**Kick-off: cordless robotic spa cleaner**

We supply accessories to a large spa manufacturer, who wants to sell a robot cleaner with each new spa. Owners now drain the tub or kneel beside it with a hand vacuum. The manufacturer reopens our price every year, so plan on 30,000 units a year at a works cost of €60, and expect to requote bought items regularly.

What it has to do:

- Brush and vacuum the floor and seats of spas up to 3 x 3 m, running one hour on a charge. Seats may lie under only 0.4 m of water.
- Come to the surface by itself when the cycle ends, so that nobody reaches to the bottom.
- Hold 0.8 litre of leaves and sand, including grains of 0.15 mm. The owner empties it without tools.
- Live in chlorinated or brominated water up to 40 °C. Sealing is IP68, for an hour at 1.5 m.
- Weigh no more than 3 kg dry. The owner lifts it out with one hand while it still holds up to 2 litres of water.
- Pack into 320 x 300 x 250 mm, ready to use without assembly.
- Keep a child's test finger of 5.6 mm away from the running pump at the outlet. Everything stops when the robot leaves the water.

What it has to fit:

- The manufacturer's 12 V charging adapter. Its keyed plug measures 19.5 x 10.5 mm and has two sprung contacts 9 mm apart. A full charge may take five hours.

Our service partner must be able to open the dry side, change the battery and close it again.

Layout, processes and suppliers are open. Bring me a design with a verdict on each point above, including those that only a tank can settle.

**Design reasoning**

**Heavy enough to scrub, light enough to rise**

Two demands pull against each other. The robot must press on the floor to brush and steer, yet come up when it stops. Ballast alone could hold it down, but then it stays down. So I make it slightly buoyant and let the pump's jet press it onto the floor. It weighs about 2.46 kg and displaces about 2.52 litres, which leaves 0.06 kg x 9.81 = 0.6 N of lift.

The propeller has a pitch of 34 mm and turns at 4200 rpm, so the blades advance 2.4 m/s. Through 760 mm² of blade area that is 1.8 litres a second without slip. I count on 1.3. Leaving at about 1.35 m/s, the jet gives 1.3 x 1.35 = 1.76 N.

An upright jet would put all of this on the floor. But pump and motor make a stack 121 mm long, which would stand on the battery and blow into the carrying handle. I lean the jet back to 60° from the floor, so that it leaves beneath the grip. That costs little downforce (1.76 x sin 60° = 1.5 N), but it pushes the robot forward with 0.9 N.

Roller, cheeks and a soft floor strip wall in 84 cm² around the inlet. I estimate 150 Pa of suction there, a good 1.2 N more. Tyres and roller then carry 1.5 + 1.2 - 0.6 = 2.1 N. Backing against the jet needs a friction of 0.9 / 2.1 = 0.43 on wet acrylic, one of the tightest figures in the design. Nothing shows yet that tyres and roller reach it, so it must be measured before the jet is settled.

Part of the lift comes from a float. Fixed high on the body, it would add a turning moment whenever the robot pitches over a step. I put it on an arm that swings freely on the lid, so between its stops its lift acts at the pivot. The arm has 139° between its stops. At its highest the float stands 320 mm above the floor, still covered on a seat under 0.4 m of water. Folded forward, it fits the carton.

**No shaft through a wet wall**

Three shafts must leave the dry housing. Lip seals are cheap, but grit and chlorine wear them, and one leak ruins battery and board. I use magnets through unbroken walls instead.

Each wheel drive has two discs with four magnets each, on either side of a 1.3 mm wall. They pull together with 25 N. The dry disc bears on a steel washer and the wet one on a steel pin, opposite each other at the middle of the wall, so the two forces cancel there and the motor carries none of it.

At 4200 rpm I don't want such a thrust. The pump's magnets therefore sit inside and outside a thin neck, where their pulls balance round the shaft.

**One motor for a wheel and half the roller**

Steering needs two driven wheels, and brushing needs a driven roller. Separate roller motors would add couplings, leads and driver channels. At €60 I let each wheel motor turn its half of the roller as well. The shafts are 97 mm apart, which three acetal idlers bridge. An odd number keeps roller and wheel turning the same way.

The gear motor gives 0.1 N m at 170 rpm. A 17-tooth pinion in the wheel's 80-tooth ring makes 36 rpm, or about 0.19 m/s on a 100 mm wheel. Each wheel is rated at 0.35 N m, so it can push with 7 N. The floor grips with far less, and the surplus is there for the brushes. The roller's surface runs 1.67 times as fast as the ground passes, so it scrubs.

In a jam the coupling slips at 0.15 N m. That puts 150 / 8.5 = 18 N on the pinion's teeth, about 8 MPa at their roots over 7.6 mm of width. The filled PBT, with a strength of some 120 MPa, carries this easily. Wheels, idlers and roller run on plain bearings wetted by the spa, again for cost.

The pump motor gives 32 mN m, or 14 W. The jet itself takes just over 1 W. The rest covers the propeller's losses, the inlet and a loaded filter, and only a tank will show how much they need.

**The dry housing**

The robot draws about 25 W. Two 18650 cells of 3.4 Ah hold 24 Wh, short of an hour. Two iron-phosphate 32700 cells hold 6.4 V x 6 Ah = 38 Wh, enough for an hour and a half when new. End to end they are 143.6 mm long, and that sets the hull's width of 151.6 mm.

Hull and deck are PC-ABS mouldings. Welding them shut would save a gasket and 18 screws, but the service partner couldn't change the battery. So the deck is screwed down over an EPDM ring, squeezed from 2.7 to 2.0 mm. Water pressure helps to close this joint.

Motors and board hang under the deck, and all leads stay inside. Those from the hull are slack enough for the deck to lift 50 mm, so a hand can reach the plugs. The three plugs that come from the hull all differ.

**Catching sand and letting go of it**

Water enters through a slot 74 mm wide behind the roller. At 1.3 litres a second it moves at about 1 m/s there, ample for sand, whose 1 mm grains sink at some 0.15 m/s. It passes a silicone flap, which shuts when the pump stops and keeps the dirt in. The canister's panels are 100 micrometre mesh with a little over 110 cm² of open windows.

The canister clips into the lid. The owner draws back a thumb latch, takes off lid and dirt together, and presses two leaves to free the canister.

**Making and building it**

At 30,000 a year every rigid plastic piece is injection moulded. Lid, handles and float arm are ASA, because they see the sun. Wheels, idlers and roller cores are the same left and right, which saves tools. All 55 tapping screws are 2.9 mm, in three lengths. Motors, cells and magnets are catalogue sizes that can be requoted each year.

Pump, drives and board go onto the deck. Posts, light pipes and battery go into the hull, and the deck closes it. Then follow the wet pump parts, chassis, cheeks, roller and wheels. The lid is hooked in at the nose. Last, the rear handle goes on with two screws, its latch over the lid's tongue.

**Check against the brief**

- *3 x 3 m:* met on average. In an hour the brushes, 255 mm across with the gaps between them, pass over some 170 m², about nineteen times the floor. Even coverage, and the way from the floor up onto the seats, are to be tested.
- *One hour:* met with the present jet, 38 Wh against 25; what the stronger one draws depends on the sand load.
- *Seats under 0.4 m:* met, 320 mm at the arm's highest.
- *Surfacing:* missed with a sandy load, since 100 g of sand still weighs 62 g under water and the margin is 60 g. The float must gain 1 ml for each further gram that the sand weighs under water, and a stronger, steeper jet, with the pump moved clear of the battery and the grip clear of the stream, must press down harder by as much without pushing forward more, at the battery's expense, or the tyres lose their grip in backing. To size both I need a figure from you: how much of the 0.8 litre is sand? With leaves alone it is to be tested. Cheeks and lid are vented so that they flood, and two 16 g steel weights trim the tail. I estimate that some 27 ml of air can stay behind, which would raise the friction needed for backing to 0.5. The model that follows has neither the larger float nor the stronger, steeper jet yet, and it can't be released for tooling without them.
- *Debris:* about half a litre below the canister's rim and as much under the dome, by rough sections; to be measured. The mesh is finer than 0.15 mm.
- *Emptying without tools:* met, by the thumb latch and the two leaves, which yield to 4 N each.
- *IP68 and 40 °C:* to be tested, as is the ageing of PC-ABS in warm treated water. The thin coupling wall sees only 2.4 MPa at 1.5 m.
- *Mass:* met, 2.46 kg by calculation against 3. The larger float and stronger pump must stay within the 0.54 kg left.
- *One-hand lift:* 44 N when full, on two handle screws that the grip also pries; to be tested.
- *Carton:* met with the present float and pump, 282 x 255 x 226 mm folded; to be checked again with the larger float and the moved pump. Nothing needs assembly, as the arm only swings up.
- *Test finger:* met on paper by 0.6 mm, and to be gauged on the first mouldings. The outlet's eight vanes and ring leave gaps that pass at most 5.0 mm at their narrowest. Seven vanes would pass 5.4 mm, and an ABS moulding can stray by most of the 0.2 mm then left, so I accept the eighth vane's small loss in the jet.
- *Stop out of water:* two contacts in the belly sense it; to be tested.
- *Charging:* met by calculation, 6 Ah at 1.5 A takes four of the five hours and leaves one for the taper at the end, once the pack is below 40 °C. After a run in the hottest water it must cool first. The port takes the given plug.
- *Battery change:* access is met, by 18 screws and the plugs, after wheels, roller and cheeks are off, because the cheeks cover some of the screws. That is slow work. Closing is still open: the IP68 test must also be run on a reopened joint, with used gasket and threads.
- *€60:* not costed; parts, mouldings and assembly must be priced before release. The shared motors, plain bearings, common mouldings and catalogue parts serve it. The 24 coupling magnets work against it, and I accept them for the sealing.

design.py (build123d, millimetres) builds the pieces and their assembly, and ends with product, the parts list, where each made piece names the folder of its shop programs. Its other words: bodies: what moves as one, the first standing still; joins: how the copies of a body hold; joints: a tree, each at 0 in the pose drawn; stops: copies that meet at the end of a range; couples: gears, screws, belts and cables; rolls: how it runs on the floor; springs: their two ends; cables: drawn only; order: each copy with the way it comes from, and how far; show: about six seconds of the product at work; along: threaded on before the wire is fixed; limbs: a latch, tab or flap that bends as part of its piece; yearly: how many are made in a year; spec: the ratings, loads, sizes and flows of such a product; drives: what moves each axis. Part 1 of 4:

FILE: design.py
"""Cordless robotic spa cleaner: two geared wheels, a split roller, a jet pump, a mesh canister and a free float arm."""
import math
from functools import cache

from build123d import *


# Floor frame: x runs to the rear from the wheel axis, z is up. The housings are drawn in the body frame,
# which leans with their moulds: u runs up the slope to the rear, w up and forward, from the wheel axis.
ON = "on"  # third word of a point that a smooth curve runs through; a number there rounds a corner
SIDES = (-1, 1)  # left, right
TILT = 30
WALL = 2.6
DRAFT = 0.7
GLUE, PRESS = 0.1, 0.02  # play of a bonded seat and interference of a spring pin, on the diameter
GAP, SILL_GAP = 0.2, 0.1  # between mouldings that don't bear on each other, and between lid and chassis
BARB, CATCH_PLAY = 0.55, 0.25  # height of a snap pin's barb, and the play behind it

# Thread-forming screws, 2.9 mm
SCREW_D, PILOT_D, CLEAR_D, BOSS_D, HEAD_ROOM_D = 2.9, 2.3, 3.3, 6.6, 6.8

# Wheels and roller
WHEEL_R, WHEEL_IN, WHEEL_OUT = 50, 95, 119
TYRE_SEAT, TYRE_STRETCH, BEAD = 45.1, 0.025, 0.5  # the rim under the tyre, and the ring on it that bites into the tyre
SPOKES, SPOKE_TURN = 5, 258
WHEEL_HUB_R, AXLE_R, HUB_CAP_R, CAP_ROOM, HUB_PIN_R, HUB_CATCH, HUB_SEAT = 10.6, 8.4, 13.7, 14.3, 5, 100, WHEEL_OUT - 3
ROLLER = (-126.5, 29)
ROLLER_R, ROLLER_IN, ROLLER_OUT, BLADES = 29, 7.5, 74.5, 14
SLEEVE_R, CORE_R, SUPPORT_R, SUPPORT_END, COLLAR_R, SQUARE, SQUARE_END, CORE_START = 23, 13, 10, 50, 21, 9, 64, 2.1
CORE_FLANGE, CORE_FLANGE_R = (4.8, ROLLER_IN - 0.3), 18
ROLLER_FLOAT = (17, 2 * SUPPORT_END - 2)  # foam in the support tube lifts the nose, and so moves weight onto the wheels
BRUSH_R, BRUSH_IN, BRUSH_OUT, BRUSH_HUB_R, BRUSH_HUB_OUT, BRUSH_SEAT, FINS = ROLLER_R, 96, 127.5, 12.5, 114.5, 74, 12
FIN_TWIST = [(BRUSH_IN, 0), (101, 1), (107, 6), (113, 13), (120, 17), (BRUSH_OUT + 0.5, 18)]  # y, degrees

# Gear train, module 1: the pinion drives the wheel's ring gear and, through three idlers, the roller
RING_TEETH, PINION_TEETH, DRIVE_TEETH, IDLER_TEETH, ROLLER_TEETH = 80, 17, 22, 23, 36
BACKLASH = 0.2
PINION_TURN, IDLER_TURNS = 188, (195.5, 195.5)  # directions from shaft to shaft
GEAR_IN, GEAR_OUT, JOURNAL_R, ROLLER_JOURNAL_R, IDLER_PIN = 80.5, 87.5, 9.6, 8.5, (3, 14)
DISC_R, DISC_T, MAGNET_CIRCLE, POLES, DRY_MAGNET, WET_MAGNET = 18.7, 4.6, 12.2, 4, (10, 5), (10, 3)
MAGNET_CAP, SPIGOT_R, DISC_BACK, STUB_R, STUB_END = 0.8, 6.2, 1.6, 5, 84.5
DISC_RIB = (3.5, 6.8, 2.4)  # from the dry disc's hub to each magnet's cup, against the pull: both radii and the width
WET_DISC, DRY_DISC, MOTOR_FACE = 75.5, 72.8, 59.5  # y of the two coupling faces and of the gear motor's front
THRUST_PIN, THRUST_SEAT, PIP_R = (5, 20), 75.3, 1.5  # the discs pull together with 25 N; the wet one bears on a steel pin and the dry one on a steel washer
WASHER, IDLER_ROOM = (3.2, 7, 0.5), IDLER_TEETH / 2 + 1.7

# Cheeks, as x and z
CHEEK_IN, CHEEK_SEAM, CHEEK_OUT, CHEEK_WALL = 76, 82, 94, 2.4
CHEEK = [(-148.5, 7, 21.9), (-122, 7), (-105, 5, 1.5), (-104.5, 12.5, 4.4), (-95, 12.5, 4.4), (-94.5, 5, 1.5), (-80, 4.5, 4), (-63, 17.5, 6), (-44, 23, 30),
         (-16, 23, 12), (26, 46, 10), (24, 66, 8), (-12, 83.8, 4), (-56.7, 58.2, 6), (-66.7, 55.6, 6), (-81, 47.3), (-87, 57.7, 3), (-108, 57.7, 5), (-121, 51, 10), (-148.5, 51, 21.9)]
COVER_SCREWS = [(-63.5, 22), (-109.5, 11.8), (-106, 51.5)]
CHASSIS_SCREW, HULL_SCREWS, CHEEK_SEAT = (-86.5, 47.5), [(16, 56), (-14, 72)], 91
CHEEK_VENTS, CHEEK_VENT_D, CHEEK_VENT_DRAFT = [(-97, 56.5), (-12, 82)], 7, 5  # notches at the seam let the air out of both crowns of the gear room
STRIP_PEGS, STRIP_LIP = [(-74, 16.5), (-83, 12)], [(-67, 5.5, 3), (-71.5, 0.6), (-72.5, 1.6), (-69, 6.5, 3)]
STRIP_WALL, STRIP_GRIP, STRIP_PINCH = 1.7, 6, 0.15  # the channel along the strip's top

# Lid, as x and z; the small blends along its creases are left sharp
LID_WALL = 3
DOME = [(-149, 56, 1.9), (-151, 89, 1.7), (-147, 120, 1.6), (-131, 153, 1.6), (-104, 178, 1.7), (-69, 193, 1.9), (-31, 191, 2.1), (1, 174, 2.2), (22, 154, 2.2)]  # centre line and fullness
DOME_POLE, DOME_HALF, DOME_SPAN = (-50, 85), 118, 88
GLASS_SUNK = [0.5, 0.5, 0.5, 1.5, 6.5, 10, 10, 10, 10]  # how far the window lies under the dome at each of its stations
SCOOP = [(-76, 206), (-55, 185, 14), (-25, 181.5, 60), (30, 170), (30, 230), (-76, 230)]
SILL = [(-175, 61), (-152, 64.3, ON), (-138, 66.2, ON), (-122, 67, ON), (-103, 69.8, ON), (-86, 74.3, ON), (-69, 80.4, ON), (-53, 89, ON), (-37, 102, ON),
        (-23, 117.5, ON), (-12.5, 134, ON), (-6, 151, ON), (-3.8, 166, ON), (-3, 190, ON), (-3, 260)]  # where the lid meets the chassis
WING_Y = (35, 113)
WING = [((-141, 58), (-141.6, 58)), ((-138.5, 70), (-141, 71)), ((-133.5, 80), (-139.5, 82)), ((-127, 90), (-136, 94)), ((-119, 99), (-130, 106)), ((-107, 112), (-119, 121)),
        ((-92, 128), (-104, 138)), ((-76, 143), (-88, 153)), ((-58, 156), (-69, 169)), ((-42, 166), (-51, 183)), ((-31, 173), (-37, 192.5)), ((-25, 175), (-29, 196)),
        ((-19, 173), (-22, 192)), ((-10, 165), (-10, 177)), ((-3, 158), (-2, 164))]  # the wing's top line at both of WING_Y
SKIRT = [(7.5, 140, 14), (5, 125, 20), (-17, 104, 60), (-41, 84, 45), (-54, 59.5, 3), (-73, 51, 60), (-93, 45, 5), (-106, 61, 9), (-120, 65.5, 20), (-130, 58)]
FLANK = [(-140, 85), (-113, 92.6, ON), (-70, 104.5, ON), (-18, 110.5, ON), (22, 107, ON), (52, 97, ON), (90, 88)]  # the lid's side, as u and y
BACK_WALL = [(-150, 68), (-112, 79, ON), (-80, 84, ON), (-25, 87, ON), (25, 86.5, ON), (60, 84.5, ON), (110, 79)]  # the floor of the side recess at w = 55, as u and y
BACK_LEAN, EAR_FROM, EYE_RIM = 2.6, 4, 3
WINDOW = [(-96.5, 0), (-93.5, 21, ON), (-82, 38, ON), (-66, 49.5, ON), (-46, 57.5, ON), (-28, 61), (-19.5, 56), (-15.5, 42, ON), (-13.5, 22, ON), (-13, 0)]  # u, y
BADGE = [(-117, 0), (-114.8, 8, ON), (-107.5, 17.3, ON), (-97.5, 23), (-101.5, 12, ON), (-103, 0)]  # u, y
LEDGE_SLOTS = [(-46, -37, 93, 97.5, 56), (-107.5, -101.5, 80.5, 91, 76)]  # they drain the side recess: u and y from and to, and the lowest w
RECESS_RIB, FLUTE_D, FLUTES = [(-96.8, 76), (-95.2, 76), (-95.2, 101), (-96.8, 99.7)], 1.5, 33
BADGE_LOW, NOSE_RIB = 77.2, [(-104, 0), (-102.5, 45, ON), (-98, 90)]
AIR_HOLES = [(-66, -52, 181), (-66, 52, 181), (-63.5, 0, 192)]  # x, y, z
NOSE_VENT, NOSE_VENT_LOW = (-106, -101, 13.5, 16.5), 107  # u and y from and to, and the lowest w
TAIL_RIB, TAIL_RIB_LOW = [(49.5, 0), (48, 30, ON), (42.8, 58, ON), (40.6, 70, ON), (39, 86)], 99  # u, y, and the w of its edge
RIM_STOP_U, RIM_STOP_T = (41, 44.4), 1.4  # the foot of the two ribs over the canister's rear rim
TAB_SCREW, TAB_SEAT, TAB_LEG, TAB_HALF, LID_HINGE, LID_SWING = -108.7, 92, -114, 15, (-142, 60), 39
TAB_TOE = [(TAB_LEG - 0.95, 78), (TAB_LEG - 4.2, 79), (TAB_LEG - 4.2, 77)]
HOOP_SCREW, HOOP_PAD, HOOP_SOLE = (48.4, 66), 117, 104.4
CLIP_WINDOW, CLIP_U, CLIP_BARB = [(18.5, 84, 0.8), (32, 84, 1), (38.5, 90, 1), (31, 94, 2)], (24.5, 31.5), 82.8
CLIP, CLIP_T = [(17, 101), (32, 101), (32.2, 95.3), (40.3, 90.8), (40.3, 89.6), (33, 82.4), (32.5, 66, 3), (20, 66, 3), (16.8, 82.5)], 1.6  # u, w

# The two handles share one hoop: u, crown w, half width at its foot, fullness
HOOP, HOOP_FOOT = [(16, 156.5, 91, 2.6), (58, 151, 89.5, 3.1), (84, 143.5, 84.5, 3.1), (103, 138.5, 75.5, 2.1)], 55
HOOP_SEAM = [(86, 160), (82, 144), (71.5, 132, 25), (68.3, 119, 30), (67.6, 109.5, 3), (58, 104), (58, 69)]  # u, w
HOOP_FRONT = [(57.5, 0), (55, 28, ON), (46, 55, ON), (33, 73, ON), (18, 86)]  # u, y
HANDLE_BACK = [(76, 73, 10), (92.5, 87, 16), (91.2, 110, 30), (98.6, 135, 8), (96, 146), (90, 165)]  # u, w
HAND_HOLE = [(0, 130), (42, 128, 12), (56, 106, 30), (57, 50)]  # y, w
HANDLE_SCREW, HANDLE_RIB = (66, 92), (57, 59.4, 77, 104)  # y, w
LATCH_PIVOT, LATCH_HALF, LATCH_FLOOR, LATCH_SWING, LATCH_SPRING_U, LEDGE = (85.4, 135.6), 14.4, 133.1, 25, 91.5, 142.8
CATCH = [(79.3, 141.35), (82.2, 143)]  # the tongue's face, as u and w; a pull on it passes just behind the latch's pivot, and so draws the latch shut
TONGUE_RAMP = [(80, 137.2), (CATCH[1][0] - 0.05, 142.4)]  # the lead-in that rocks the latch back as the lid is pressed down

# Float arm: a along the arm from its pivot, b across it
PIVOT, ARM_UP, ARM_LOW, ARM_HIGH = (-41, 124), 76.5, -20, 119
ARM_HUB_IN, ARM_HUB_OUT, CAP_R, CAP_PIN_R, RIB_T = 99.5, 110, 7.6, 4, 2
CAP_JOURNAL_R, CAP_SEAT, CAP_CATCH = 4.7, ARM_HUB_OUT + 0.3, 86.3
LEG = [(-11.5, 12.5, 11.3), (28, 8.5, 200), (82, 3.5, 260), (128, 8, 200), (182, 24.5), (182, -20), (122, -26.5, 300), (68, -30.5, 170), (24, -21, 120), (-11.5, -8.5, 9)]
LEG_SLOT, LEG_STEP = [(88.5, -8.8, 3.8), (124, -3.5, 200), (190, 14), (190, -6.5), (122, -16.5, 200), (88.5, -17.6, 3.8)], 120
LEG_IN = [(-14, ARM_HUB_IN), (13, ARM_HUB_IN), (29, 112.8), (70, 114, 500), (LEG_STEP - 3, 112.3), (LEG_STEP + 2, 107.5), (150, 92.5, 100), (184, 72)]  # a, y
LEG_OUT = [(-14, 109.5), (5, 111.5, ON), (35, 117.5, ON), (66, 120, ON), (101, 120, ON), (129, 115.5, ON), (152, 105.5, ON), (171, 91.5, ON), (184, 78)]  # a, y
# The float's section, in the middle and at y = FLOAT_SPAN: heel, under side, chin, crown, tip, top
FLOAT_SPAN, FLOAT_WALL = 116, 2
FLOAT = [((154, 7), (118, 5), 0), ((165, -8), (131, -7), 30), ((171, -27), (138, -25), 20), ((177, -41), (144, -39), 8), ((188, -47), (166, -45), 6),
         ((193.8, -18), (174.3, -18), 90), ((194.6, 22.5), (175.1, 23.5), 0), ((177, 29.5), (148, 29), 14), ((162, 19), (127, 16), 14)]
FLOAT_END, FLOAT_END_SLOPE, FLOAT_END_LEAN = (183, 85.5, 25), 0.5, 0.11  # a point of its end face as a, y, b, and how that face runs

# Chassis and dry housing, in the body frame
JOINT, FLANGE_T, DECK_TOP = 42, 3.5, 45
CHASSIS_HALF, CHASSIS_BACK, CHASSIS_CORNER, BULKHEAD, SIDE_LOW = 90, 71.5, 36, -70.7, 59.5
SHELF = [(-160, 53), (-147, 61.5, 20), (-134, 65.6, 40), (-70, 65.6)]  # x, z
SHELF_PLAN = [(-130.5, 0), (-128, 45, ON), (-119.5, 86, ON), (-113, 93, ON), (-100, 92)]  # u, y
BRIDGE = [(0, 119), (50, 114, ON), (78, 102, ON), (100, 82)]  # y, w
INLET_U, INLET_HALF, INLET_TOP, INLET_LOW = (-88, BULKHEAD), 37, 71, 12.5  # the inlet is 74 wide; its top is a z, its mouth a w
APRON_U, APRON_LOW = (BULKHEAD - 0.7, BULKHEAD + 2.7), 6  # with roller, cheeks and floor strip the apron walls in a space that the inlet sucks down onto the floor
SHELF_LUG, BRIDGE_HOLE, CORNER_BULGE = (-106.3, -103.3, 81.5, 88), (55.5, 69), (56.9, 77.8)
BRIDGE_PAD, BRIDGE_PAD_HALF = [(61.6, 112.3), (61.7, 114.4), (64.9, 119.9), (69.5, 119.9), (69.6, 117.5), (66, 117.5), (62.6, 112.3)], 17.5  # u, w
VENTS, VENT_W, VENT_LONG = (24, -21), 48.4, 25
HULL_HALF, HULL_FRONT, HULL_BACK_X, HULL_SLOPE, HULL_BELLY_R, HULL_WALL, HULL_SIDE = 75.8, -55, 28.5, 20, 22.8, 2.8, 2
FLANGE_SCREWS = [(-63, 16), (-63, 46), (-62.5, 72.5), (-40, 83.5), (-10, 83.5), (27, 83.5), (55, 74.5), (65, 46), (65, 15)]
FRONT_LUG, SIDE_LUG, LUG_W = (-62.5, 59), (12, 81), 52
GASKET_OFF, GASKET_W, GASKET_H, GROOVE_W, GROOVE_H, GROOVE_LEDGE = 2.6, 1.9, 2.7, 3.2, 2, 1.5  # the gasket, of 50 Shore A, is squeezed by a quarter
FLANGE_CORNER, WELD_RIDGE, DECK_RIB_U = 42, 0.4, -6
TRIM, TRIM_AT = (12, 18), (60.4, 19.5, 51.3)  # two steel weights in the tail: their size, and the inner end of the right one
NICHE_U, NICHE_HALF, NICHE_TOP = 40, 44, 34.5
BOARD_W, BOARD_T, BOARD_U, BOARD_HALF, BOARD_NOTCH = 22, 1.6, (-6.5, 36.5), 56, (4, 19.5)  # the pump motor dips into the notch
BOARD_SCREWS = [(u, side * y) for u, y in ((-2.5, 43), (23.5, 28)) for side in SIDES]  # their heads lie ahead of the pack and behind it
BATTERY, BATTERY_R, BATTERY_HALF, BATTERY_PLAY, BATTERY_PAD, BATTERY_PAD_Y = (11.4, 2.7), 17, 71.8, 0.4, (3, 6, 16), 66.8
PROTECTION, PROTECTION_Y, PROTECTION_TURN = (3, 40, 10), 10, 30  # the pack's own circuit, a strip under the wrap on its rear flank
BRACKET_W, BRACKET_EAR, BRACKET_Y = 32, 18, 54
POST_D, POST_L, POST_HEAD = 3, 10, (6, 1.5)
SENSOR_U, SENSOR_Y, SENSOR_W, PORT_Y, PORT_PITCH, PORT_W = -13, 14, -11.5, -31, 9, 16.5
LAMP_U, LAMP_Y, LAMP_W, PIPE_L = 35, (27, 36), 24.2, 4.5  # the lamps shine to the rear, into pipes that end 1 mm short of the board
SLIDER_W, SLIDER_TRAVEL, SLIDER_HALF, SLIDER_T, BEZEL_SCREW = (20.5, 32), 6, 6, 4.2, (14, 22)
SLIDER_KNOB, BEZEL_SEAT = (SLIDER_W[1] - 6.6, SLIDER_W[1] - 2.5), NICHE_U + 9.4
# The magnet gives the reed switch 0.7 mT at rest and 2.7 mT when pushed; the switch closes at 1.5 to 2 mT and opens above 0.8
SLIDER_MAGNET, SLIDER_MAGNET_W, SLIDER_SPRING_U, REED = (3, 3), SLIDER_W[1] - 3.2, NICHE_U + 2.15, (34.4, 4)
BOARD_HOLE, POWER_PIN_HOLE = 3.2, 1.7
# Side-entry JST sockets at the board's edges: series, poles, u and y of the middle of the pins, and the way the mouth faces. No two of the hull's plugs are alike
SOCKETS = {"battery": ("VH", 3, 28.5, -42.6, 270), "water": ("PH", 2, -2.5, -49.7, 270), "charge": ("XH", 3, 29, 48.4, 90),
           "pump": ("VH", 2, 4.9, -33, 180), "left motor": ("XH", 2, 1.1, -23.8, 180), "right motor": ("XH", 2, 1.1, 23.8, 180)}
# A series: pitch, margin beside the end pins, height, and how far the header reaches behind its pins, before them, and with the plug in it
SERIES = {"VH": (3.96, 1.95, 8.5, 2, 13.4, 16.5), "XH": (2.5, 2.45, 6.1, 3.9, 7.6, 10.4), "PH": (2, 1.95, 4.8, 1.35, 6.25, 8.3)}
LEAD_BEND = 3.5  # in diameters

# Springs, as wire, outside diameter, active coils, free and fitted length
SLIDER_SPRING, LATCH_SPRING = (0.35, 3.8, 9, 15, 11), (0.5, 4, 7, 11, 8.7)
SPRING_GUIDE_Y, SPRING_GUIDE_T = SLIDER_SPRING[1] / 2 + 0.3, 1.6  # two ribs seat and guide the slider's spring, and stop the slider
LATCH_PIN, LATCH_PIN_Y = (2, 10), 10.4

# Bought motors: steps of the can as diameter and depth; tapped holes as thread, pitch circle and depth
GEAR_MOTOR, GEAR_MOTOR_HOLES, GEAR_MOTOR_TABS = [(25, 21), (24.4, 52)], (3, 17, 4), 9
PUMP_MOTOR, PUMP_MOTOR_HOLES, PUMP_MOTOR_TABS, PUMP_BOSS, PUMP_SHAFT = [(36, 38)], (3, 25, 4), 11, (13, 2), (3.17, 20)
SHAFT_L, SHAFT_SUNK, TAB_L, SUNK_HEAD = 12, 8, 3, 6.7

# Jet pump, along its own axis from the outlet
OUTLET, JET_ANGLE = (20, 160), 60
TUBE_R, TUBE_BORE_R, TUBE_TOP, SHOULDER, TUBE_SCREW = 19.7, 18, 11, -68, -64  # the tube is narrowest at its foot, and so goes in through a close hole
TUBE_HOLE, GUARD = (20.55, 24.4), (10.7, 12.1)  # half axes of that hole, and the radii of the ring among the vanes
TOWER_R, TOWER_WALL, TOWER_EAR, NECK_R, NECK_TOP, PUMP_FACE = 20.7, 2, 24, 8.8, -45, -72.4
BAR_MAGNET, BAR_Z, DRY_BAR, WET_BAR, DRUM_R, RING_CAP = (3, 5, 10), -58, 3.4, 10.4, 14.7, 1
PROPELLER_R, PROPELLER_Z, PROPELLER_BLADES, BLADE_START, BLADE_SWEEP, VANES, JET_PIN, JET_PIN_Z = 16.6, (-30, -18.5), 3, 20, 95, 8, (3, 32), -43
JET_WASHER_Z, RING_BORE, ROTOR_BORE, STEM_TOP, TUBE_WINDOW = JET_PIN_Z + 5.6, JET_PIN[0] + 0.1, 3.2, PROPELLER_Z[0] + 8, (-59.5, -48.5)

# Canister, in the body frame
BASKET_RIM, BASKET_FLOOR, BASKET_WALL, BASKET_HALF, BASKET_LEAN = 102, 48, 2.1, 70, 4
BASKET_FRONT, BASKET_BACK, BASKET_NOTCH, CHUTE_SCREW, CHUTE_WEIR = -98, ((8, 48), (32, 100)), ((-24, 14), (0, 44)), -60, 106
MESH_T, FLAP_T, SEAL_T, SEAL_WIDE, SEAL_SQUEEZE = 0.3, 1, 3, 3.6, 0.9
MESH_BARS = {"Side mesh": [(-14, -55), (-11, -55), (-31, 0), (-34, 0)], "Floor mesh": [(-15.5, 0), (-12.5, 0), (-12.5, 70), (-15.5, 70)]}
LID_INSIDE = [(-101.7, 0), (-101.4, 20), (-100.7, 35.2), (-95.7, 44.5), (-86.2, 57.5), (-78.1, 65.9), (-81.4, 72.3), (-82.9, 78.1), (-60, 80.5), (-35, 81.6), (-10, 81.9), (15, 81.6), (32, 81),
              (36, 77.4), (39.7, 72.6), (42.7, 58), (45.9, 43), (47.9, 30), (49.2, 15), (49.5, 0)]  # u and y, just over the rim


# ---------------------------------------------------------------- drawing aids
def tan(degrees):
    return math.tan(math.radians(degrees))


def polar(r, degrees, centre=(0, 0)):
    return centre[0] + r * math.cos(math.radians(degrees)), centre[1] + r * math.sin(math.radians(degrees))


def tilted(x, z):
    """A point of the floor frame as u and w."""
    return polar(math.hypot(x, z - WHEEL_R), math.degrees(math.atan2(z - WHEEL_R, x)) - TILT)


def leaning(points):
    return [(*tilted(*p[:2]), *p[2:]) for p in points]


def level(z, u):
    """The w at which height z lies."""
    return (z - WHEEL_R - u * math.sin(math.radians(TILT))) / math.cos(math.radians(TILT))


def symmetric(half, across=1):
    """A closed outline from its half; a point on the centre line stands once, and a smooth curve runs on through it."""
    other = [(p[0], -p[1], *p[2:]) if across else (-p[0], p[1], *p[2:]) for p in reversed(half) if p[across]]
    beside = {0: half[1], len(half) - 1: half[-2]}
    points = [(*p, ON) if len(p) == 2 and not p[across] and ON in beside[k] else p for k, p in enumerate(half)] + other
    first = next(k for k, p in enumerate(points) if ON not in p)
    return points[first:] + points[:first]


def grown(points, by):
    """The points of a closed outline, moved outward."""
    flat = [Vector(*p[:2]) for p in points]
    hand = math.copysign(1, sum(a.cross(b).Z for a, b in zip(flat, flat[1:] + flat[:1])))
    out = []
    for k, p in enumerate(points):
        a, b = (flat[k] - flat[k - 1]).normalized(), (flat[(k + 1) % len(flat)] - flat[k]).normalized()
        normal = Vector(a.Y + b.Y, -a.X - b.X) * hand
        q = flat[k] + (normal.normalized() if ON in p else normal / (1 + a.dot(b))) * by
        rounding = p[2:] if len(p) < 3 or p[2] in (ON, 0) else [max(p[2] + by * math.copysign(1, a.cross(b).Z * hand), 0.3)]
        out.append((q.X, q.Y, *rounding))
    return out


def outline(points, grow=0.0):
    """A closed wire of lines, rounded corners and smooth curves."""
    points = grown(points, grow) if grow else points
    flat = [Vector(*p[:2]) for p in points]
    edges, run = [], []
    for k in range(len(points) + 1):
        p, here = points[k % len(points)], flat[k % len(points)]
        if ON in p:
            run.append(here)
            continue
        come = go = here
        if len(p) > 2 and p[2]:
            a, b = (flat[k - 1] - here).normalized(), (flat[(k + 1) % len(flat)] - here).normalized()
            half = math.radians(a.get_angle(b)) / 2
            come, go = (here + d * (p[2] / math.tan(half)) for d in (a, b))
            middle = here + (a + b).normalized() * (p[2] / math.sin(half) - p[2])
        if run:
            edges.append(Edge.make_spline([*run, come]) if len(run) > 1 else Edge.make_line(run[0], come))
        if come != go and k < len(points):
            edges.append(Edge.make_three_point_arc(come, middle, go))
        run = [go]
    return Wire(edges)


def prism(points, start, end, draft=0.0, grow=0.0, plane=Plane.XY):
    """An outline drawn at start and carried to end, narrowing by the draft."""
    first = plane.offset(start) * outline(points, grow)
    if not draft:
        return Solid.extrude(Face(first), plane.z_dir * (end - start))
    return Solid.make_loft([first, plane.offset(end) * outline(points, grow - abs(end - start) * tan(draft))], ruled=True)


def across(points, y0, y1, draft=0.0, grow=0.0):
    """A side outline carried from y0 to y1."""
    return prism(points, -y0, -y1, draft, grow, Plane.XZ)


def along(points, u0, u1, draft=0.0, grow=0.0):
    """An end outline, as y and w, carried from u0 to u1."""
    return prism(points, u0, u1, draft, grow, Plane.YZ)


def oblong(x0, x1, y0, y1, r=0):
    return [(x0, y0, r), (x1, y0, r), (x1, y1, r), (x0, y1, r)]


def block(x0, x1, y0, y1, z0, z1):
    return Solid.make_box(x1 - x0, y1 - y0, z1 - z0, Plane((x0, y0, z0)))


def peg(d, start, end, draft=DRAFT):
    """A round boss or core pin, d across at its start."""
    way = Vector(end) - Vector(start)
    seat = Plane(start, z_dir=way)
    return Solid.make_cone(d / 2, d / 2 - way.length * tan(draft), way.length, seat) if draft else Solid.make_cylinder(d / 2, way.length, seat)


def pilot(mouth, way, depth):
    """The cored hole for a thread-forming screw, with its lead-in."""
    profile = [(0, -0.5), (PILOT_D / 2 + 0.4, -0.5), (PILOT_D / 2 + 0.4, 0), (PILOT_D / 2, 0.5), (PILOT_D / 2 - depth * tan(0.55), depth), (0, depth)]
    return Plane(mouth, z_dir=way) * turned(profile)


def turned(profile):
    """A profile, as radius and height, revolved about z."""
    return Solid.revolve(Face(Plane.XZ * outline(profile)), 360, Axis.Z)


def pair(shape):
    """A feature and its image on the other side."""
    return [shape, shape.mirror(Plane.XZ)]


def around(shape, count, start=0.0):
    return [shape.rotate(Axis.Z, start + 360 * k / count) for k in range(count)]


def one(shapes):
    """The result of a boolean as a single shape."""
    return Compound(list(shapes)) if isinstance(shapes, list) else shapes


def common(shape, *others):
    for other in others:
        shape = one(shape.intersect(other).solids())
    return shape


def less(shape, *others):
    return one(shape.cut(*others))


def joined(shape, *others):
    return one(shape.fuse(*others))


def tooth_outline(teeth, root, tip, thin):
    """Involute teeth of module 1 at 20 degrees, one of them on +x; thin comes off each flank."""
    base = teeth / 2 * math.cos(math.radians(20))
    roll = lambda r: math.sqrt(max(r * r / base**2 - 1, 0))
    half = lambda r: math.degrees((math.pi / 2 - 2 * thin) / teeth + tan(20) - math.radians(20) - roll(r) + math.atan(roll(r)))
    edges, pitch = [], 360 / teeth
    for k in range(teeth):
        rise, fall = ([polar(r, k * pitch + way * half(r)) for r in (root, teeth / 2, tip)] for way in (-1, 1))
        edges += [Edge.make_three_point_arc(*rise), Edge.make_line(rise[2], fall[2]), Edge.make_three_point_arc(*fall[::-1]),
                  Edge.make_line(fall[0], polar(root, (k + 1) * pitch - half(root)))]
    return Wire(edges)


def spur(teeth, start, end, taper=0.0):
    """A gear's teeth; taper is their draft over the width."""
    ends = [Pos(0, 0, z) * tooth_outline(teeth, teeth / 2 - 1.25 - off, teeth / 2 + 1 - off, BACKLASH / 4 + off) for z, off in ((start, 0), (end, taper))]
    return Solid.make_loft(ends, ruled=True) if taper else Solid.extrude(Face(ends[0]), (0, 0, end - start))


# ---------------------------------------------------------------- places
BODY = Pos(0, 0, WHEEL_R) * Rot(0, -TILT, 0)
JET_IN_BODY = Pos(tilted(*OUTLET)[0], 0, tilted(*OUTLET)[1]) * Rot(0, 90 - JET_ANGLE + TILT, 0)
JET = BODY * JET_IN_BODY
ARM = Plane((PIVOT[0], 0, PIVOT[1]), x_dir=(-polar(1, ARM_UP)[0], 0, polar(1, ARM_UP)[1]), z_dir=(polar(1, ARM_UP)[1], 0, polar(1, ARM_UP)[0])).location
AXLE = (0, WHEEL_R)
PINION = polar((RING_TEETH - PINION_TEETH) / 2, PINION_TURN, AXLE)
IDLERS = [polar((DRIVE_TEETH + IDLER_TEETH) / 2, IDLER_TURNS[0], PINION)]
IDLERS.append(polar(IDLER_TEETH, IDLER_TURNS[1], IDLERS[0]))
LAST_SPAN, LAST_MESH = math.dist(IDLERS[1], ROLLER), (IDLER_TEETH + ROLLER_TEETH) / 2


def bearing_of(a, b):
    return math.degrees(math.atan2(b[1] - a[1], b[0] - a[0]))


IDLERS.append(polar(IDLER_TEETH, bearing_of(IDLERS[1], ROLLER) - math.degrees(math.acos((IDLER_TEETH**2 + LAST_SPAN**2 - LAST_MESH**2) / (2 * IDLER_TEETH * LAST_SPAN))), IDLERS[1]))
TRAIN = list(zip([PINION, *IDLERS, ROLLER], [DRIVE_TEETH, *[IDLER_TEETH] * 3, ROLLER_TEETH]))
PHASES = [PINION_TURN + (SPOKE_TURN - PINION_TURN) * RING_TEETH / PINION_TEETH]  # each gear's tooth stands in its neighbour's gap
for (driver, driving), (follower, following) in zip(TRAIN, TRAIN[1:]):
    PHASES.append(bearing_of(driver, follower) + 180 + (180 - (PHASES[-1] - bearing_of(driver, follower)) * driving) / following)
COUPLING_WALL = HULL_HALF + 0.1 - HULL_SIDE - (JOINT + 5 - tilted(*PINION)[1]) * tan(0.55)  # y of the hull's inside on the pinion's axis


def on_shaft(centre, side, turn=0.0):
    """The place of a piece on a cross shaft: its z runs outward from the centre plane."""
    return Plane((centre[0], 0, centre[1]), x_dir=(polar(1, turn)[0], 0, polar(1, turn)[1]), z_dir=(0, side, 0)).location


def facing(point, way):
    return Plane(point, z_dir=way).location


# ---------------------------------------------------------------- lid
@cache
def dome(inset=0.0, sunk=None):
    """All that lies under the dome, or under a skin that far inside it."""
    def spot(k, y):
        x, z, n = DOME[k]
        size = (1 - (abs(y) / DOME_HALF) ** n) ** (1 / n)
        u, w = tilted(DOME_POLE[0] + (x - DOME_POLE[0]) * size, DOME_POLE[1] + (z - DOME_POLE[1]) * size)
        return Vector(u, y, w)
    grid = []
    for k in range(len(DOME)):
        grid.append([])
        for y in (DOME_SPAN * j / 4 for j in range(-4, 5)):
            normal = (spot(min(k + 1, len(DOME) - 1), y) - spot(max(k - 1, 0), y)).cross(spot(k, y + 1) - spot(k, y - 1)).normalized()
            grid[-1].append(spot(k, y) - normal * (inset + (sunk[k] if sunk else 0)))
    return Solid.extrude(Face.make_surface_from_array_of_points(grid, tol=0.02, min_deg=3, max_deg=5), (0, 0, -170))


def wing_line(y):
    share = (y - WING_Y[0]) / (WING_Y[1] - WING_Y[0])
    line = [(a[0] + (b[0] - a[0]) * share, a[1] + (b[1] - a[1]) * share, ON) for a, b in WING]
    return [line[0][:2], *line[1:-1], line[-1][:2]]


def wing(inset=0.0, foot=SKIRT):
    return Solid.make_loft([Plane.XZ.offset(-y) * outline(leaning(wing_line(y) + foot), -inset) for y in WING_Y], ruled=True)


def eye(grow=0.0, deeper=0.0):
    """The side recess: it follows the wing above and the sill below, and opens outward."""
    def rim(y, flare):
        top = wing_line(y)
        floor = [(x, z - flare, ON) for x, z, _ in SILL[3:-3]][::-1]
        return Plane.XZ.offset(-y) * outline(leaning([(top[1][0] - 0.3, SILL[2][1] - flare), *top[2:-1], (top[-1][0] - 2, top[-1][1] + 3), *floor]), grow - EYE_RIM)
    return less(Solid.make_loft([rim(72, -0.4), rim(126, 0.8)], ruled=True), between_recesses(-deeper))


@cache
def between_recesses(grow=0.0):
    return prism(symmetric(BACK_WALL), -20, 190, BACK_LEAN, grow + 75 * tan(BACK_LEAN))


@cache
def between_flanks(grow=0.0):
    return prism(symmetric(FLANK), -20, 190, DRAFT, grow + 100 * tan(DRAFT))


def ahead_of(u, lean):
    """All that lies ahead of a cross wall at u, which leans forward as it rises."""
    return across([(-170, -20), (u + 140 * tan(lean), -20), (u - 80 * tan(lean), 200), (-170, 200)], 0, 150)


def between_ears():
    """What lies behind EAR_FROM and between the ears, which thin toward their tops."""
    return less(prism(symmetric(BACK_WALL), -15, 185, -DRAFT, -LID_WALL - 137 * tan(DRAFT) - 67 * tan(BACK_LEAN)), ahead_of(EAR_FROM, DRAFT))


@cache
def under_sill(grow=0.0):
    return across(leaning([*SILL, (260, 260), (260, -120), (-175, -120)]), -150, 150, grow=grow)


def scoop(grow=0.0):
    return across(leaning(SCOOP), -75, 75, grow=grow)


@cache
def lid_room(wall=LID_WALL):
    """The inside of the lid, under the dome and under the front of both wings."""
    wings = common(wing(wall, [(40, 100), (-60, 0), (-130, 30)]), ahead_of(EAR_FROM - wall, DRAFT))
    return common(joined(less(dome(wall), scoop(wall)), *pair(wings)), between_recesses(-wall))


def nose_rib(grow=0.0):
    """All that lies ahead of the rib that closes the suction chamber at the front."""
    return prism(symmetric([*NOSE_RIB, (-160, 90)]), 50, 150, -DRAFT, grow)


def nose_bead():
    """A low wall under that rib, from side to side of the chassis"""
    ahead, behind = (prism(symmetric([*NOSE_RIB, (-160, 90)]), 70, 90, lean, grow) for lean, grow in ((-DRAFT, -0.4), (DRAFT, 2)))
    return common(less(behind, ahead), block(-120, -90, 2 - CHASSIS_HALF, CHASSIS_HALF - 2, 70, 90))


def nose_vent():
    """A slot through the root of that rib, under the badge and over the rim seal: the pump draws the air out of the nose through it"""
    return prism(oblong(*NOSE_VENT), NOSE_VENT_LOW, 125, -3)


def tail_rib(grow=0.0, lean=DRAFT):
    """All that lies behind the face of the rib that closes the lid round the canister at the rear."""
    return prism(symmetric([*TAIL_RIB, (90, TAIL_RIB[-1][1])]), TAIL_RIB_LOW - 10, 140, -lean, grow - 10 * tan(lean))


def rim_stop():
    """A rib on the tail rib, notched for the seal; the canister's rim bears on it, so that a load can't tip the canister about its barbs"""
    (front, rear), (wall, y, _), sole, notch = RIM_STOP_U, TAIL_RIB[1], BASKET_RIM + CATCH_PLAY, BASKET_RIM + SEAL_T + 1
    side = [(front - 1, 135), (front, sole), (rear, sole), (rear + 0.2, notch), (wall + 0.8, notch), (wall + 0.8, 135)]
    return common(across(side, 0, 90), prism(oblong(0, 60, y - RIM_STOP_T / 2, y + RIM_STOP_T / 2), BASKET_RIM, 140, -0.55))


def arm_stop(angle, edge):
    """A rib that stands on the rim of the recess; the root of the arm lands on it with its lower (-1) or upper (1) edge"""
    near, far = (outline(LEG, 0.1).closest_points(Vertex(a, 24 * edge, 0))[0] for a in ((12, 15.5) if edge > 0 else (10, 13.7)))
    foot = (far - near).normalized().rotate(Axis.Z, 90 * edge) * 14
    points = [polar(p.length, 180 - angle - math.degrees(math.atan2(p.Y, p.X)), PIVOT) for p in (near, far, far + foot, near + foot)]
    return across(leaning(points), 105.5, 84.4, -0.55, -0.05)


def cap_channel(grow=0.0):
    """A groove up the inside, in which the barb of the pivot cap lies clear of the canister."""
    u, w = tilted(*PIVOT)
    return prism(oblong(u - 5.4, u + 5.4, 78, CAP_CATCH), w + 5.4 + grow, 50, -0.55, grow)


def ledge_slots(grow=0.0):
    return [prism(oblong(*plan, 1), low, low + 9.5, 1, grow) for *plan, low in LEDGE_SLOTS]


def make_lid():
    pivot_u, pivot_w = tilted(*PIVOT)
    with BuildPart() as lid:
        # dome and wings; behind EAR_FROM the wings stand free as ears
        add(less(dome(), scoop()))
        add(pair(less(wing(), between_ears())))
        add(between_flanks(), mode=Mode.INTERSECT)
        add(pair(eye()), mode=Mode.SUBTRACT)
        rib = less(nose_rib(1.6), prism(symmetric([*NOSE_RIB, (-160, 90)]), 50, 150, DRAFT))
        tail = common(less(tail_rib(), tail_rib(-1.6, -DRAFT)), block(0, 60, -90, 90, TAIL_RIB_LOW, 140))
        add(less(lid_room(), rib, tail, *pair(rim_stop())), mode=Mode.SUBTRACT)
        # a rib and two slots in each side recess
        add(pair(across(RECESS_RIB, 79, 84.5, 1)))
        add([slot for one_side in ledge_slots() for slot in pair(one_side)], mode=Mode.SUBTRACT)
        # window opening, badge seat in its raised frame, and air holes
        add(less(common(prism(symmetric(BADGE), 80, 135, DRAFT, 2.4), dome(-0.7)), dome(1.5)))
        add(prism(symmetric(WINDOW), 110, 170, -DRAFT, -0.3), mode=Mode.SUBTRACT)
        add(less(prism(symmetric(BADGE), 80, 135, -DRAFT, 0.6), dome(1.1)), mode=Mode.SUBTRACT)
        for x, y, z in AIR_HOLES:
            u, w = tilted(x, z)
            add(peg(2.2, (u, y, w + 6), (u, y, w - 8)), mode=Mode.SUBTRACT)
        add(pair(nose_vent()), mode=Mode.SUBTRACT)
        # pivot bosses, the arm's stops and the windows that the canister clips into
        add(pair(peg(14.5, (pivot_u, 84.5, pivot_w), (pivot_u, ARM_HUB_IN - 0.4, pivot_w))))
        add(pair(across(oblong(pivot_u - 8, pivot_u + 8, 55, pivot_w + 8, 4), 84, CAP_CATCH + 2.7, 3)))
        add([*pair(peg(2 * CAP_PIN_R + 0.4, (pivot_u, ARM_HUB_IN, pivot_w), (pivot_u, 80, pivot_w), 0.55)), *pair(cap_channel())], mode=Mode.SUBTRACT)
        add([*pair(arm_stop(ARM_LOW, -1)), *pair(arm_stop(ARM_HIGH, 1))])
        add(pair(less(across(CLIP_WINDOW, 83.6, 87.2, 2, 1.9), across(CLIP_WINDOW, 83, 88, -2, 0.2))))
        add(pair(across(CLIP_WINDOW, 86.5, 79, 1)), mode=Mode.SUBTRACT)
        # seats for the tab and for the front half of the handle
        add(common(peg(BOSS_D, (TAB_SCREW, 0, TAB_SEAT), (TAB_SCREW, 0, 125), -DRAFT), dome(1.6)))
        add(common(prism(oblong(TAB_SCREW, NOSE_RIB[0][0] + 0.5, -2.2, 2.2), TAB_SEAT + 0.5, 125, -DRAFT), dome(1.8)))
        add(pilot((TAB_SCREW, 0, TAB_SEAT), (0, 0, 1), 9), mode=Mode.SUBTRACT)
        add(pair(less(peg(10.6, (*HOOP_SCREW, HOOP_PAD), (*HOOP_SCREW, 95), -DRAFT), dome(1.2))))
        add(pair(peg(HEAD_ROOM_D, (*HOOP_SCREW, HOOP_PAD - 2), (*HOOP_SCREW, 90), -DRAFT)), mode=Mode.SUBTRACT)
        add(pair(peg(CLEAR_D, (*HOOP_SCREW, HOOP_PAD + 1), (*HOOP_SCREW, HOOP_PAD - 3))), mode=Mode.SUBTRACT)
        # the underside, between the skirts
        add(common(under_sill(), between_flanks(-LID_WALL)), mode=Mode.SUBTRACT)
        add(pair(across(leaning([(-160, 40), (-160, 64), (-138, 66.3), (-120, 65.8), (-108, 60), (-108, 40)]), 86, 120)), mode=Mode.SUBTRACT)
    return lid.part


def window_room(rim=3.0, glass=2.0):
    """What lies over and under the pane; the wall behind it is fluted on both sides of a plain middle."""
    wall = outline(symmetric(WINDOW), -rim - 0.6 + 45 * tan(DRAFT) - 0.45).edges().sort_by(Axis.X)[-1]
    flutes = [peg(FLUTE_D, (at.X, at.Y, 130), (at.X, at.Y, 170), -0.6) for at in (wall @ (0.08 + 0.84 * k / (FLUTES - 1)) for k in range(FLUTES)) if abs(at.Y) > 10]
    return less(joined(prism(symmetric(WINDOW), 100, 175, -DRAFT, -rim - 0.6), *flutes), dome(0.0, tuple(GLASS_SUNK))), common(prism(symmetric(WINDOW), 100, 175, DRAFT, -rim + 0.1), dome(glass, tuple(GLASS_SUNK)))


def make_window():
    """A sunken pane in a rim that stands in the lid's opening; its flange is bonded to the lid's inside."""
    with BuildPart() as window:
        add(common(prism(symmetric(WINDOW), 100, 175, DRAFT, -0.2), dome(-0.4)))
        add(common(prism(symmetric(WINDOW), 100, 175, DRAFT, 3), dome(LID_WALL + 0.05)))
        add(less(dome(LID_WALL + 1.9), prism(symmetric(WINDOW), 100, 175, -DRAFT, -1.2)), mode=Mode.SUBTRACT)
        add(common(dome(LID_WALL + 2.2), dome(2.3, tuple(GLASS_SUNK))), mode=Mode.SUBTRACT)
        add(list(window_room()), mode=Mode.SUBTRACT)
    return window.part


def make_badge():
    with BuildPart() as badge:
        add(prism(symmetric(BADGE), 80, 135, DRAFT, 0.4))
        add(dome(-0.4), mode=Mode.INTERSECT)
        add([dome(1.05), under_height(BADGE_LOW)], mode=Mode.SUBTRACT)  # the tip is blunt
    return badge.part

def make_lid_tab():
    """It reaches down through the shelf, and its toe hooks under it."""
    with BuildPart() as tab:
        add(prism(oblong(TAB_LEG - 0.8, TAB_SCREW + 4.2, -TAB_HALF, TAB_HALF), TAB_SEAT - 2.2, TAB_SEAT))
        leg = [(TAB_LEG + 1.4, TAB_SEAT - 2.2), (TAB_LEG - 0.8, TAB_SEAT - 2.2), *TAB_TOE, (TAB_LEG + 1.1, 75)]
        add(common(across(leg, -TAB_HALF, TAB_HALF), along([(-TAB_HALF, TAB_SEAT - 2.2), (TAB_HALF, TAB_SEAT - 2.2), (TAB_HALF - 0.3, 74), (0.3 - TAB_HALF, 74)], -125, -105)))
        add(peg(CLEAR_D, (TAB_SCREW, 0, TAB_SEAT - 3), (TAB_SCREW, 0, TAB_SEAT + 1)), mode=Mode.SUBTRACT)
    return tab.part


# ---------------------------------------------------------------- handles and latch
@cache
def hoop(inset=0.0):
    def section(u, crown, foot, n):
        arch = [(c ** (2 / n) * (foot - inset), HOOP_FOOT + s ** (2 / n) * (crown - inset - HOOP_FOOT), ON) for c, s in (polar(1, turn) for turn in (82, 68, 52, 36, 20, 8))]
        return Plane.YZ.offset(u) * outline(symmetric([(0, crown - inset), *arch, (foot - inset, HOOP_FOOT)], 0))
    return Solid.make_loft([section(*row) for row in HOOP])


def ahead_of_seam(grow=0.0):
    return across([*HOOP_SEAM, (58, 40), (0, 40), (0, 170), (86, 170)], -110, 110, grow=grow)


def behind_hoop_front(inset=0.0):
    return prism(symmetric([*HOOP_FRONT, (18, 100), (120, 100)]), 60, 170, 2, 3 - inset)


def grip_arch():
    return along(symmetric([(0, 143), (44, 137, 25), (57, 118, 20), (58, 50)], 0), 10, 62)


def on_dome():
    return common(dome(-GAP), block(0, 57, -100, 100, 0, 200))


def latch_notch(grow=0.0):
    return prism(oblong(CATCH[0][0] - 0.1, 90, -LATCH_HALF - 0.6, LATCH_HALF + 0.6), 138, 150, -1, grow)


def hoop_hem():
    # the foot of the handle is blunt where it runs out beside the lid's ear
    return across([(20, 95), (20, 116.4), (57, 122.6), (57, 95)], 73, 100)


def make_lid_handle():
    """The front half of the carrying handle: it stands on the dome, and its tongue lies under the latch."""
    with BuildPart() as handle:
        add(common(hoop(), behind_hoop_front()))
        posts = pair(peg(BOSS_D, (*HOOP_SCREW, HOOP_PAD), (*HOOP_SCREW, 150), -DRAFT))
        add(less(common(hoop(WALL), behind_hoop_front(WALL)), *posts), mode=Mode.SUBTRACT)
        add(grip_arch(), mode=Mode.SUBTRACT)
        add(ahead_of_seam(-GAP), mode=Mode.INTERSECT)
        add([on_dome(), block(0, 100, -100, 100, 40, HOOP_SOLE)], mode=Mode.SUBTRACT)
        add(less(block(0, 57, -100, 100, 90, 160), between_recesses(-LID_WALL - 1.7)), mode=Mode.SUBTRACT)
        add(pair(hoop_hem()), mode=Mode.SUBTRACT)
        add(pair(peg(11.2, (*HOOP_SCREW, HOOP_PAD), (*HOOP_SCREW, 95), -DRAFT)), mode=Mode.SUBTRACT)
        add(pair(pilot((*HOOP_SCREW, HOOP_PAD), (0, 0, 1), 14.6)), mode=Mode.SUBTRACT)
        add(latch_notch(), mode=Mode.SUBTRACT)
        add(across([(76.4, 144.4), (76.6, TONGUE_RAMP[0][1]), *TONGUE_RAMP, *CATCH[::-1], (CATCH[0][0] - 0.1, 144.4)], 2 - LATCH_HALF, LATCH_HALF - 2))
    return handle.part


def handle_back(inset=0.0):
    return across([(20, 30), (44, 30), *HANDLE_BACK, (20, 165)], -110, 110, grow=-inset)


def hand_hole(grow=0.0, start=79):
    return along(symmetric(HAND_HOLE, 0), start, 115, -1, grow + (start - 70) * tan(1))


def under_handle():
    return across([(40, 65), (120, 85.3), (120, 20), (40, 20)], -110, 110)


def latch_pocket(grow=0.0):
    return prism(oblong(70, 115, -LATCH_HALF - 0.4, LATCH_HALF + 0.4), LATCH_FLOOR - grow, 165, -DRAFT, grow)


def pin_grooves(grow=0.0):
    """Two grooves, one open to the rear and one to the front, overlap to make the eye for a latch pin."""
    (u, w), r, step = LATCH_PIVOT, LATCH_PIN[0] / 2 + 0.1 + grow, LATCH_HALF + 2.2
    return (across([(u - r, w - r, r - 0.1), (112, w - r - 0.3), (112, w + r + 0.3), (u - r, w + r, r - 0.1)], LATCH_HALF, step),
            across([(78, w - r - 0.1), (u + r, w - r, r - 0.1), (u + r, w + r, r - 0.1), (78, w + r + 0.1)], step, step + 4.6))


def make_rear_handle():
    """A channel that is open to the front; a rib in each leg bears on the chassis above and below the screw."""
    y, w = HANDLE_SCREW
    with BuildPart() as handle:
        add(common(hoop(), handle_back()))
        inner_band = hand_hole(2.2)
        cheeks = along(oblong(-LATCH_HALF - 6, LATCH_HALF + 6, 125, 150), 81.5, 110, -DRAFT)
        wells = pair(peg(10.6, (CHASSIS_BACK + 6, y, w), (110, y, w), -DRAFT))
        add(less(common(hoop(WALL), handle_back(WALL)), inner_band, cheeks, *wells), mode=Mode.SUBTRACT)
        add(pair(less(common(along(oblong(*HANDLE_RIB), 93, 66, DRAFT), handle_back(1)), prism(chassis_plan(), DECK_TOP, 130, DRAFT))))
        add(pair(common(along(oblong(HANDLE_RIB[1] - 1, y - 4, w - 2, w + 2), 93, CHASSIS_BACK + 6.5, DRAFT), handle_back(1))))
        add([ahead_of_seam(), hand_hole(0, 70), under_handle()], mode=Mode.SUBTRACT)
        add(less(latch_pocket(), peg(2.6, (LATCH_SPRING_U, 0, LATCH_FLOOR), (LATCH_SPRING_U, 0, LATCH_FLOOR + 2))), mode=Mode.SUBTRACT)
        add(pair(peg(HEAD_ROOM_D, (CHASSIS_BACK + 8, y, w), (110, y, w), -DRAFT)), mode=Mode.SUBTRACT)
        add(pair(peg(CLEAR_D, (CHASSIS_BACK + 9, y, w), (CHASSIS_BACK + 5, y, w))), mode=Mode.SUBTRACT)
        add([groove for half in pin_grooves() for groove in pair(half)], mode=Mode.SUBTRACT)
    return handle.part


def make_latch():
    """A rocker: the thumb draws it back off the tongue. Its sole has one flat for each end of its swing."""
    u, w = LATCH_PIVOT
    sole = LATCH_FLOOR + 0.02
    profile = [(82.7, sole), (u + (w - sole) * tan(LATCH_SWING / 2), sole, w - sole), (96, sole + (96 - u - (w - sole) * tan(LATCH_SWING / 2)) * tan(LATCH_SWING)),
               (96.4, LEDGE), (93.8, 148.6, 1.2), (81.6, 145.7), (79.85, 143.4), (79.8, 141.75), (82.5, 143.3)]
    with BuildPart() as latch:
        add(across(profile, -LATCH_HALF, LATCH_HALF))
        add(along(symmetric([(0, 130), (LATCH_HALF - 0.2, 130), (LATCH_HALF - 0.02, LEDGE), (LATCH_HALF - 0.2, 155), (0, 155)], 0), 70, 110), mode=Mode.INTERSECT)
        add(prism(oblong(84, 92.6, -9, 9, 1), 143.6, 155, -4), mode=Mode.SUBTRACT)
        add(less(prism(oblong(84.4, 94.6, -9, 9, 0.8), 141.8, 128, -DRAFT), peg(2.6, (LATCH_SPRING_U, 0, 142), (LATCH_SPRING_U, 0, 139.8))), mode=Mode.SUBTRACT)
        add(pair(prism(oblong(88.4, 94.2, 8, 12.4, 0.6), 141.6, 128, -DRAFT)), mode=Mode.SUBTRACT)
        add(pair(peg(LATCH_PIN[0] - PRESS, (u, 16, w), (u, LATCH_PIN_Y, w), 0)), mode=Mode.SUBTRACT)
    return latch.part


# ---------------------------------------------------------------- float arm
def float_loft(section, grow=0.0):
    """The float's bow: section(0) lies in its middle and section(1) at both ends."""
    return Solid.make_loft([Plane.XZ.offset(-y) * outline(section(k), grow) for y, k in ((-FLOAT_SPAN, 1), (0, 0), (FLOAT_SPAN, 1))])


def float_section(k):
    return [(*row[k], row[2]) for row in FLOAT]


def float_hollow(k):
    """The float's inside, open toward +b, with a ledge for the cover at heel and tip."""
    inner, thin, lip = (grown(float_section(k), -wall) for wall in (WALL, FLOAT_WALL, 1.1))
    heel, tip = (inner[0][0] + 0.8, inner[0][1] - 1), (inner[6][0], inner[6][1] - 0.5)
    return [(heel[0] + 0.3, heel[1]), *thin[1:5], inner[5], tip, (lip[6][0], tip[1]), (lip[6][0] + 0.4, 45), (heel[0] - 2.2, 45), (heel[0] - 1.4, heel[1])]


def float_lid(k):
    outer, inner, seat = float_section(k), grown(float_section(k), -2), float_hollow(k)
    heel, tip = (seat[-1][0] + 0.1, seat[-1][1]), (seat[7][0] - 0.1, seat[7][1])
    return [heel, (heel[0] + 2.6, heel[1]), *inner[:6:-1], (tip[0] - 2.2, tip[1] + 0.4), (tip[0] - 2.1, tip[1]), tip, (tip[0] - 0.05, outer[6][1] + 0.3), *outer[7:], (heel[0] + 0.05, heel[1] + 3)]


def float_ends(inset=0.0):
    """All that lies between the float's two end faces."""
    a, y, b = FLOAT_END
    half = lambda at, high: y + (a - at) * FLOAT_END_SLOPE + (high - b) * FLOAT_END_LEAN - inset * math.hypot(1, FLOAT_END_SLOPE)
    cap = lambda high: a + (y + (high - b) * FLOAT_END_LEAN - 113) / FLOAT_END_SLOPE
    plan = lambda high: symmetric([(100, 113 - inset * 1.1 + high * 0.012), (cap(high), half(cap(high), high) + high * 0.012), (210, half(210, high))])
    return Solid.make_loft([Pos(0, 0, high) * outline(plan(high)) for high in (-55, 50)], ruled=True)


def beyond_leg(line, grow=0.0):
    """All that lies outside a line along the leg; it leans a little, for draft."""
    face = Face(Pos(0, 60 * tan(DRAFT), -60) * outline([*line, (184, 170), (-14, 170)], grow))
    return Solid.extrude(face, (0, -120 * tan(DRAFT), 120))


def slot_floor(inset=0.0):
    """Behind the float's end face the slot in the leg is shut."""
    return common(across([(122, 8), (143, -26), (200, -26), (200, 30), (122, 30)], 60, 130, DRAFT, 0.6 - inset), float_ends(0.6 + inset))


def make_float_arm():
    with BuildPart() as arm:
        # a slotted web between raised edge ribs, cranked in to its hub and stepped in under the float
        leg = less(common(across(LEG, 70, 125, 0.55, 0.35), beyond_leg(LEG_IN)), beyond_leg(LEG_OUT))
        field = less(across(LEG, 70, 125, -DRAFT, -RIB_T - 0.7), across(LEG_SLOT, 70, 125, DRAFT, RIB_T + 0.3), peg(2 * CAP_R + 0.6, (0, 95, 0), (0, 125, 0)))
        leg = less(leg, less(common(field, beyond_leg(LEG_IN, -2.6)), float_ends(-0.1)), less(across(LEG_SLOT, 70, 125, -DRAFT, -0.6), slot_floor()))
        leg = less(leg, peg(2 * CAP_R + 1.2, (0, ARM_HUB_OUT, 0), (0, 125, 0), -DRAFT), peg(2 * CAP_JOURNAL_R + 0.7, (0, 112, 0), (0, 95, 0), 0.55))
        add(common(float_loft(float_section), float_ends()))
        add(pair(leg))
        add(common(float_loft(float_hollow), float_ends(WALL)), mode=Mode.SUBTRACT)
    return arm.part


def make_float_cover():
    """It shuts the air in. Its seam is too long and too bowed for a welding horn, and is solvent-cemented all round."""
    with BuildPart() as cover:
        add(float_loft(float_lid))
        add(float_ends(WALL + 0.05), mode=Mode.INTERSECT)
    return cover.part


def snap_pin(cap, r, catch, seat, slit, ramp=0.0):
    """A capped pin with a split, barbed tip; cap is its profile from the shank to the axis, catch the height of the barbs' shoulder, ramp its slope."""
    with BuildPart() as pin:
        add(turned([(r - 1.4, catch - 3), (r - 0.4, catch - 3), (r + BARB + 0.15, catch - 0.8), (r + BARB + 0.15, catch - ramp), (r, catch), *cap, (0, seat - 0.4), (r - 1.7, seat - 0.4)]))
        add(prism(oblong(-0.9, 0.9, -r - 2, r + 2), catch + slit, catch - 4, -DRAFT), mode=Mode.SUBTRACT)
        # each barb is a crescent, so that the closed tip passes the bore
        crescents = [peg(2 * r, (way * BARB, 0, catch - 5), (way * BARB, 0, catch + 1), 0) for way in SIDES]
        add(less(peg(2 * r + 4, (0, 0, catch - 4), (0, 0, catch), 0), *crescents), mode=Mode.SUBTRACT)
    return pin.part


def make_pivot_cap():
    """Its shoulder bears on the lid's boss."""
    shoulder = ARM_HUB_IN - 0.4
    cap = [(CAP_PIN_R, shoulder), (CAP_JOURNAL_R, shoulder), (CAP_JOURNAL_R, CAP_SEAT), (CAP_R, CAP_SEAT), (CAP_R, CAP_SEAT + 2.2, 0.6), (0, CAP_SEAT + 2.2)]
    return snap_pin(cap, CAP_PIN_R, CAP_CATCH - CATCH_PLAY, CAP_SEAT, 11.5)


# ---------------------------------------------------------------- wheels and roller; z runs outward from the centre plane
def wheel_pockets(grow=0.0):
    """The five dished fields between the spokes."""
    dish = turned([(17.6 - grow, WHEEL_OUT + 1), (20.8 - grow, 113.6 - grow, 2 + grow), (33, 116.2 - grow, 40), (42.2 + grow, 116.9 - grow), (43.2 + grow, WHEEL_OUT + 1)])
    spoke = prism([(12, -3), (48, -6.2), (48, 6.2), (12, 3)], WHEEL_OUT + 1.5, 110, -18, -0.6 - grow)
    return less(dish, *around(spoke, SPOKES)).solids()


def make_wheel():
    """A drum with the ring gear inside its rim."""
    face, middle, seat = WHEEL_OUT - 0.6, (WHEEL_IN + WHEEL_OUT) / 2, TYRE_SEAT + 0.05
    bead = [(seat, middle - 2), (seat + BEAD, middle - 1), (seat + BEAD, middle + 1), (seat, middle + 2)]
    with BuildPart() as wheel:
        add(turned([(0, WHEEL_IN), (TYRE_SEAT - 0.1, WHEEL_IN), *bead, (TYRE_SEAT - 0.1, WHEEL_OUT, 0.6), (TYRE_SEAT - 1.6, WHEEL_OUT), (TYRE_SEAT - 2, face), (0, face)]))
        ring = Solid.make_loft([Pos(0, 0, y) * tooth_outline(RING_TEETH, RING_TEETH / 2 - 0.7 - thick, RING_TEETH / 2 + 1.4 - thick, thick - 0.15) for y, thick in ((WHEEL_IN - 1, 0), (face - 2.2, 0.21))], ruled=True)
        add(less(ring, *wheel_pockets(2), peg(2 * CAP_ROOM + 4, (0, 0, face - 4.6), (0, 0, face), -DRAFT), peg(2 * WHEEL_HUB_R, (0, 0, WHEEL_IN - 2), (0, 0, face), -DRAFT)), mode=Mode.SUBTRACT)
        add(peg(2 * WHEEL_HUB_R, (0, 0, CHEEK_OUT + 0.3), (0, 0, WHEEL_IN + 1)))
        add(wheel_pockets(), mode=Mode.SUBTRACT)
        add(peg(2 * CAP_ROOM, (0, 0, face - 2.6), (0, 0, WHEEL_OUT + 1), -DRAFT), mode=Mode.SUBTRACT)
        add(turned([(0, 90), (AXLE_R + 0.7, 90), (AXLE_R + 0.7, CHEEK_OUT + 0.3), (AXLE_R + 0.16, CHEEK_OUT + 0.9), (AXLE_R - 0.1, WHEEL_OUT), (0, WHEEL_OUT)]), mode=Mode.SUBTRACT)
    return wheel.part


def make_tyre():
    """A smooth band that is stretched over the wheel's bead; its bore is drawn free, with a lead-in at each edge."""
    middle, bore, edge = (WHEEL_IN + WHEEL_OUT) / 2, TYRE_SEAT * (1 - TYRE_STRETCH), TYRE_SEAT - 0.05
    lead_in = [(edge, 0), (edge - 0.25, 1.4), (bore + 0.12, 2.6)]
    with BuildPart() as tyre:
        with BuildSketch(Plane.XZ):
            add(Face(outline([(WHEEL_R, middle), (WHEEL_R - 0.2, WHEEL_OUT, 1), *((r, WHEEL_OUT - deep) for r, deep in lead_in), (bore, middle),
                              *((r, WHEEL_IN + deep) for r, deep in lead_in[::-1]), (WHEEL_R - 0.2, WHEEL_IN, 1)])))
        revolve(axis=Axis.Z)
    return tyre.part
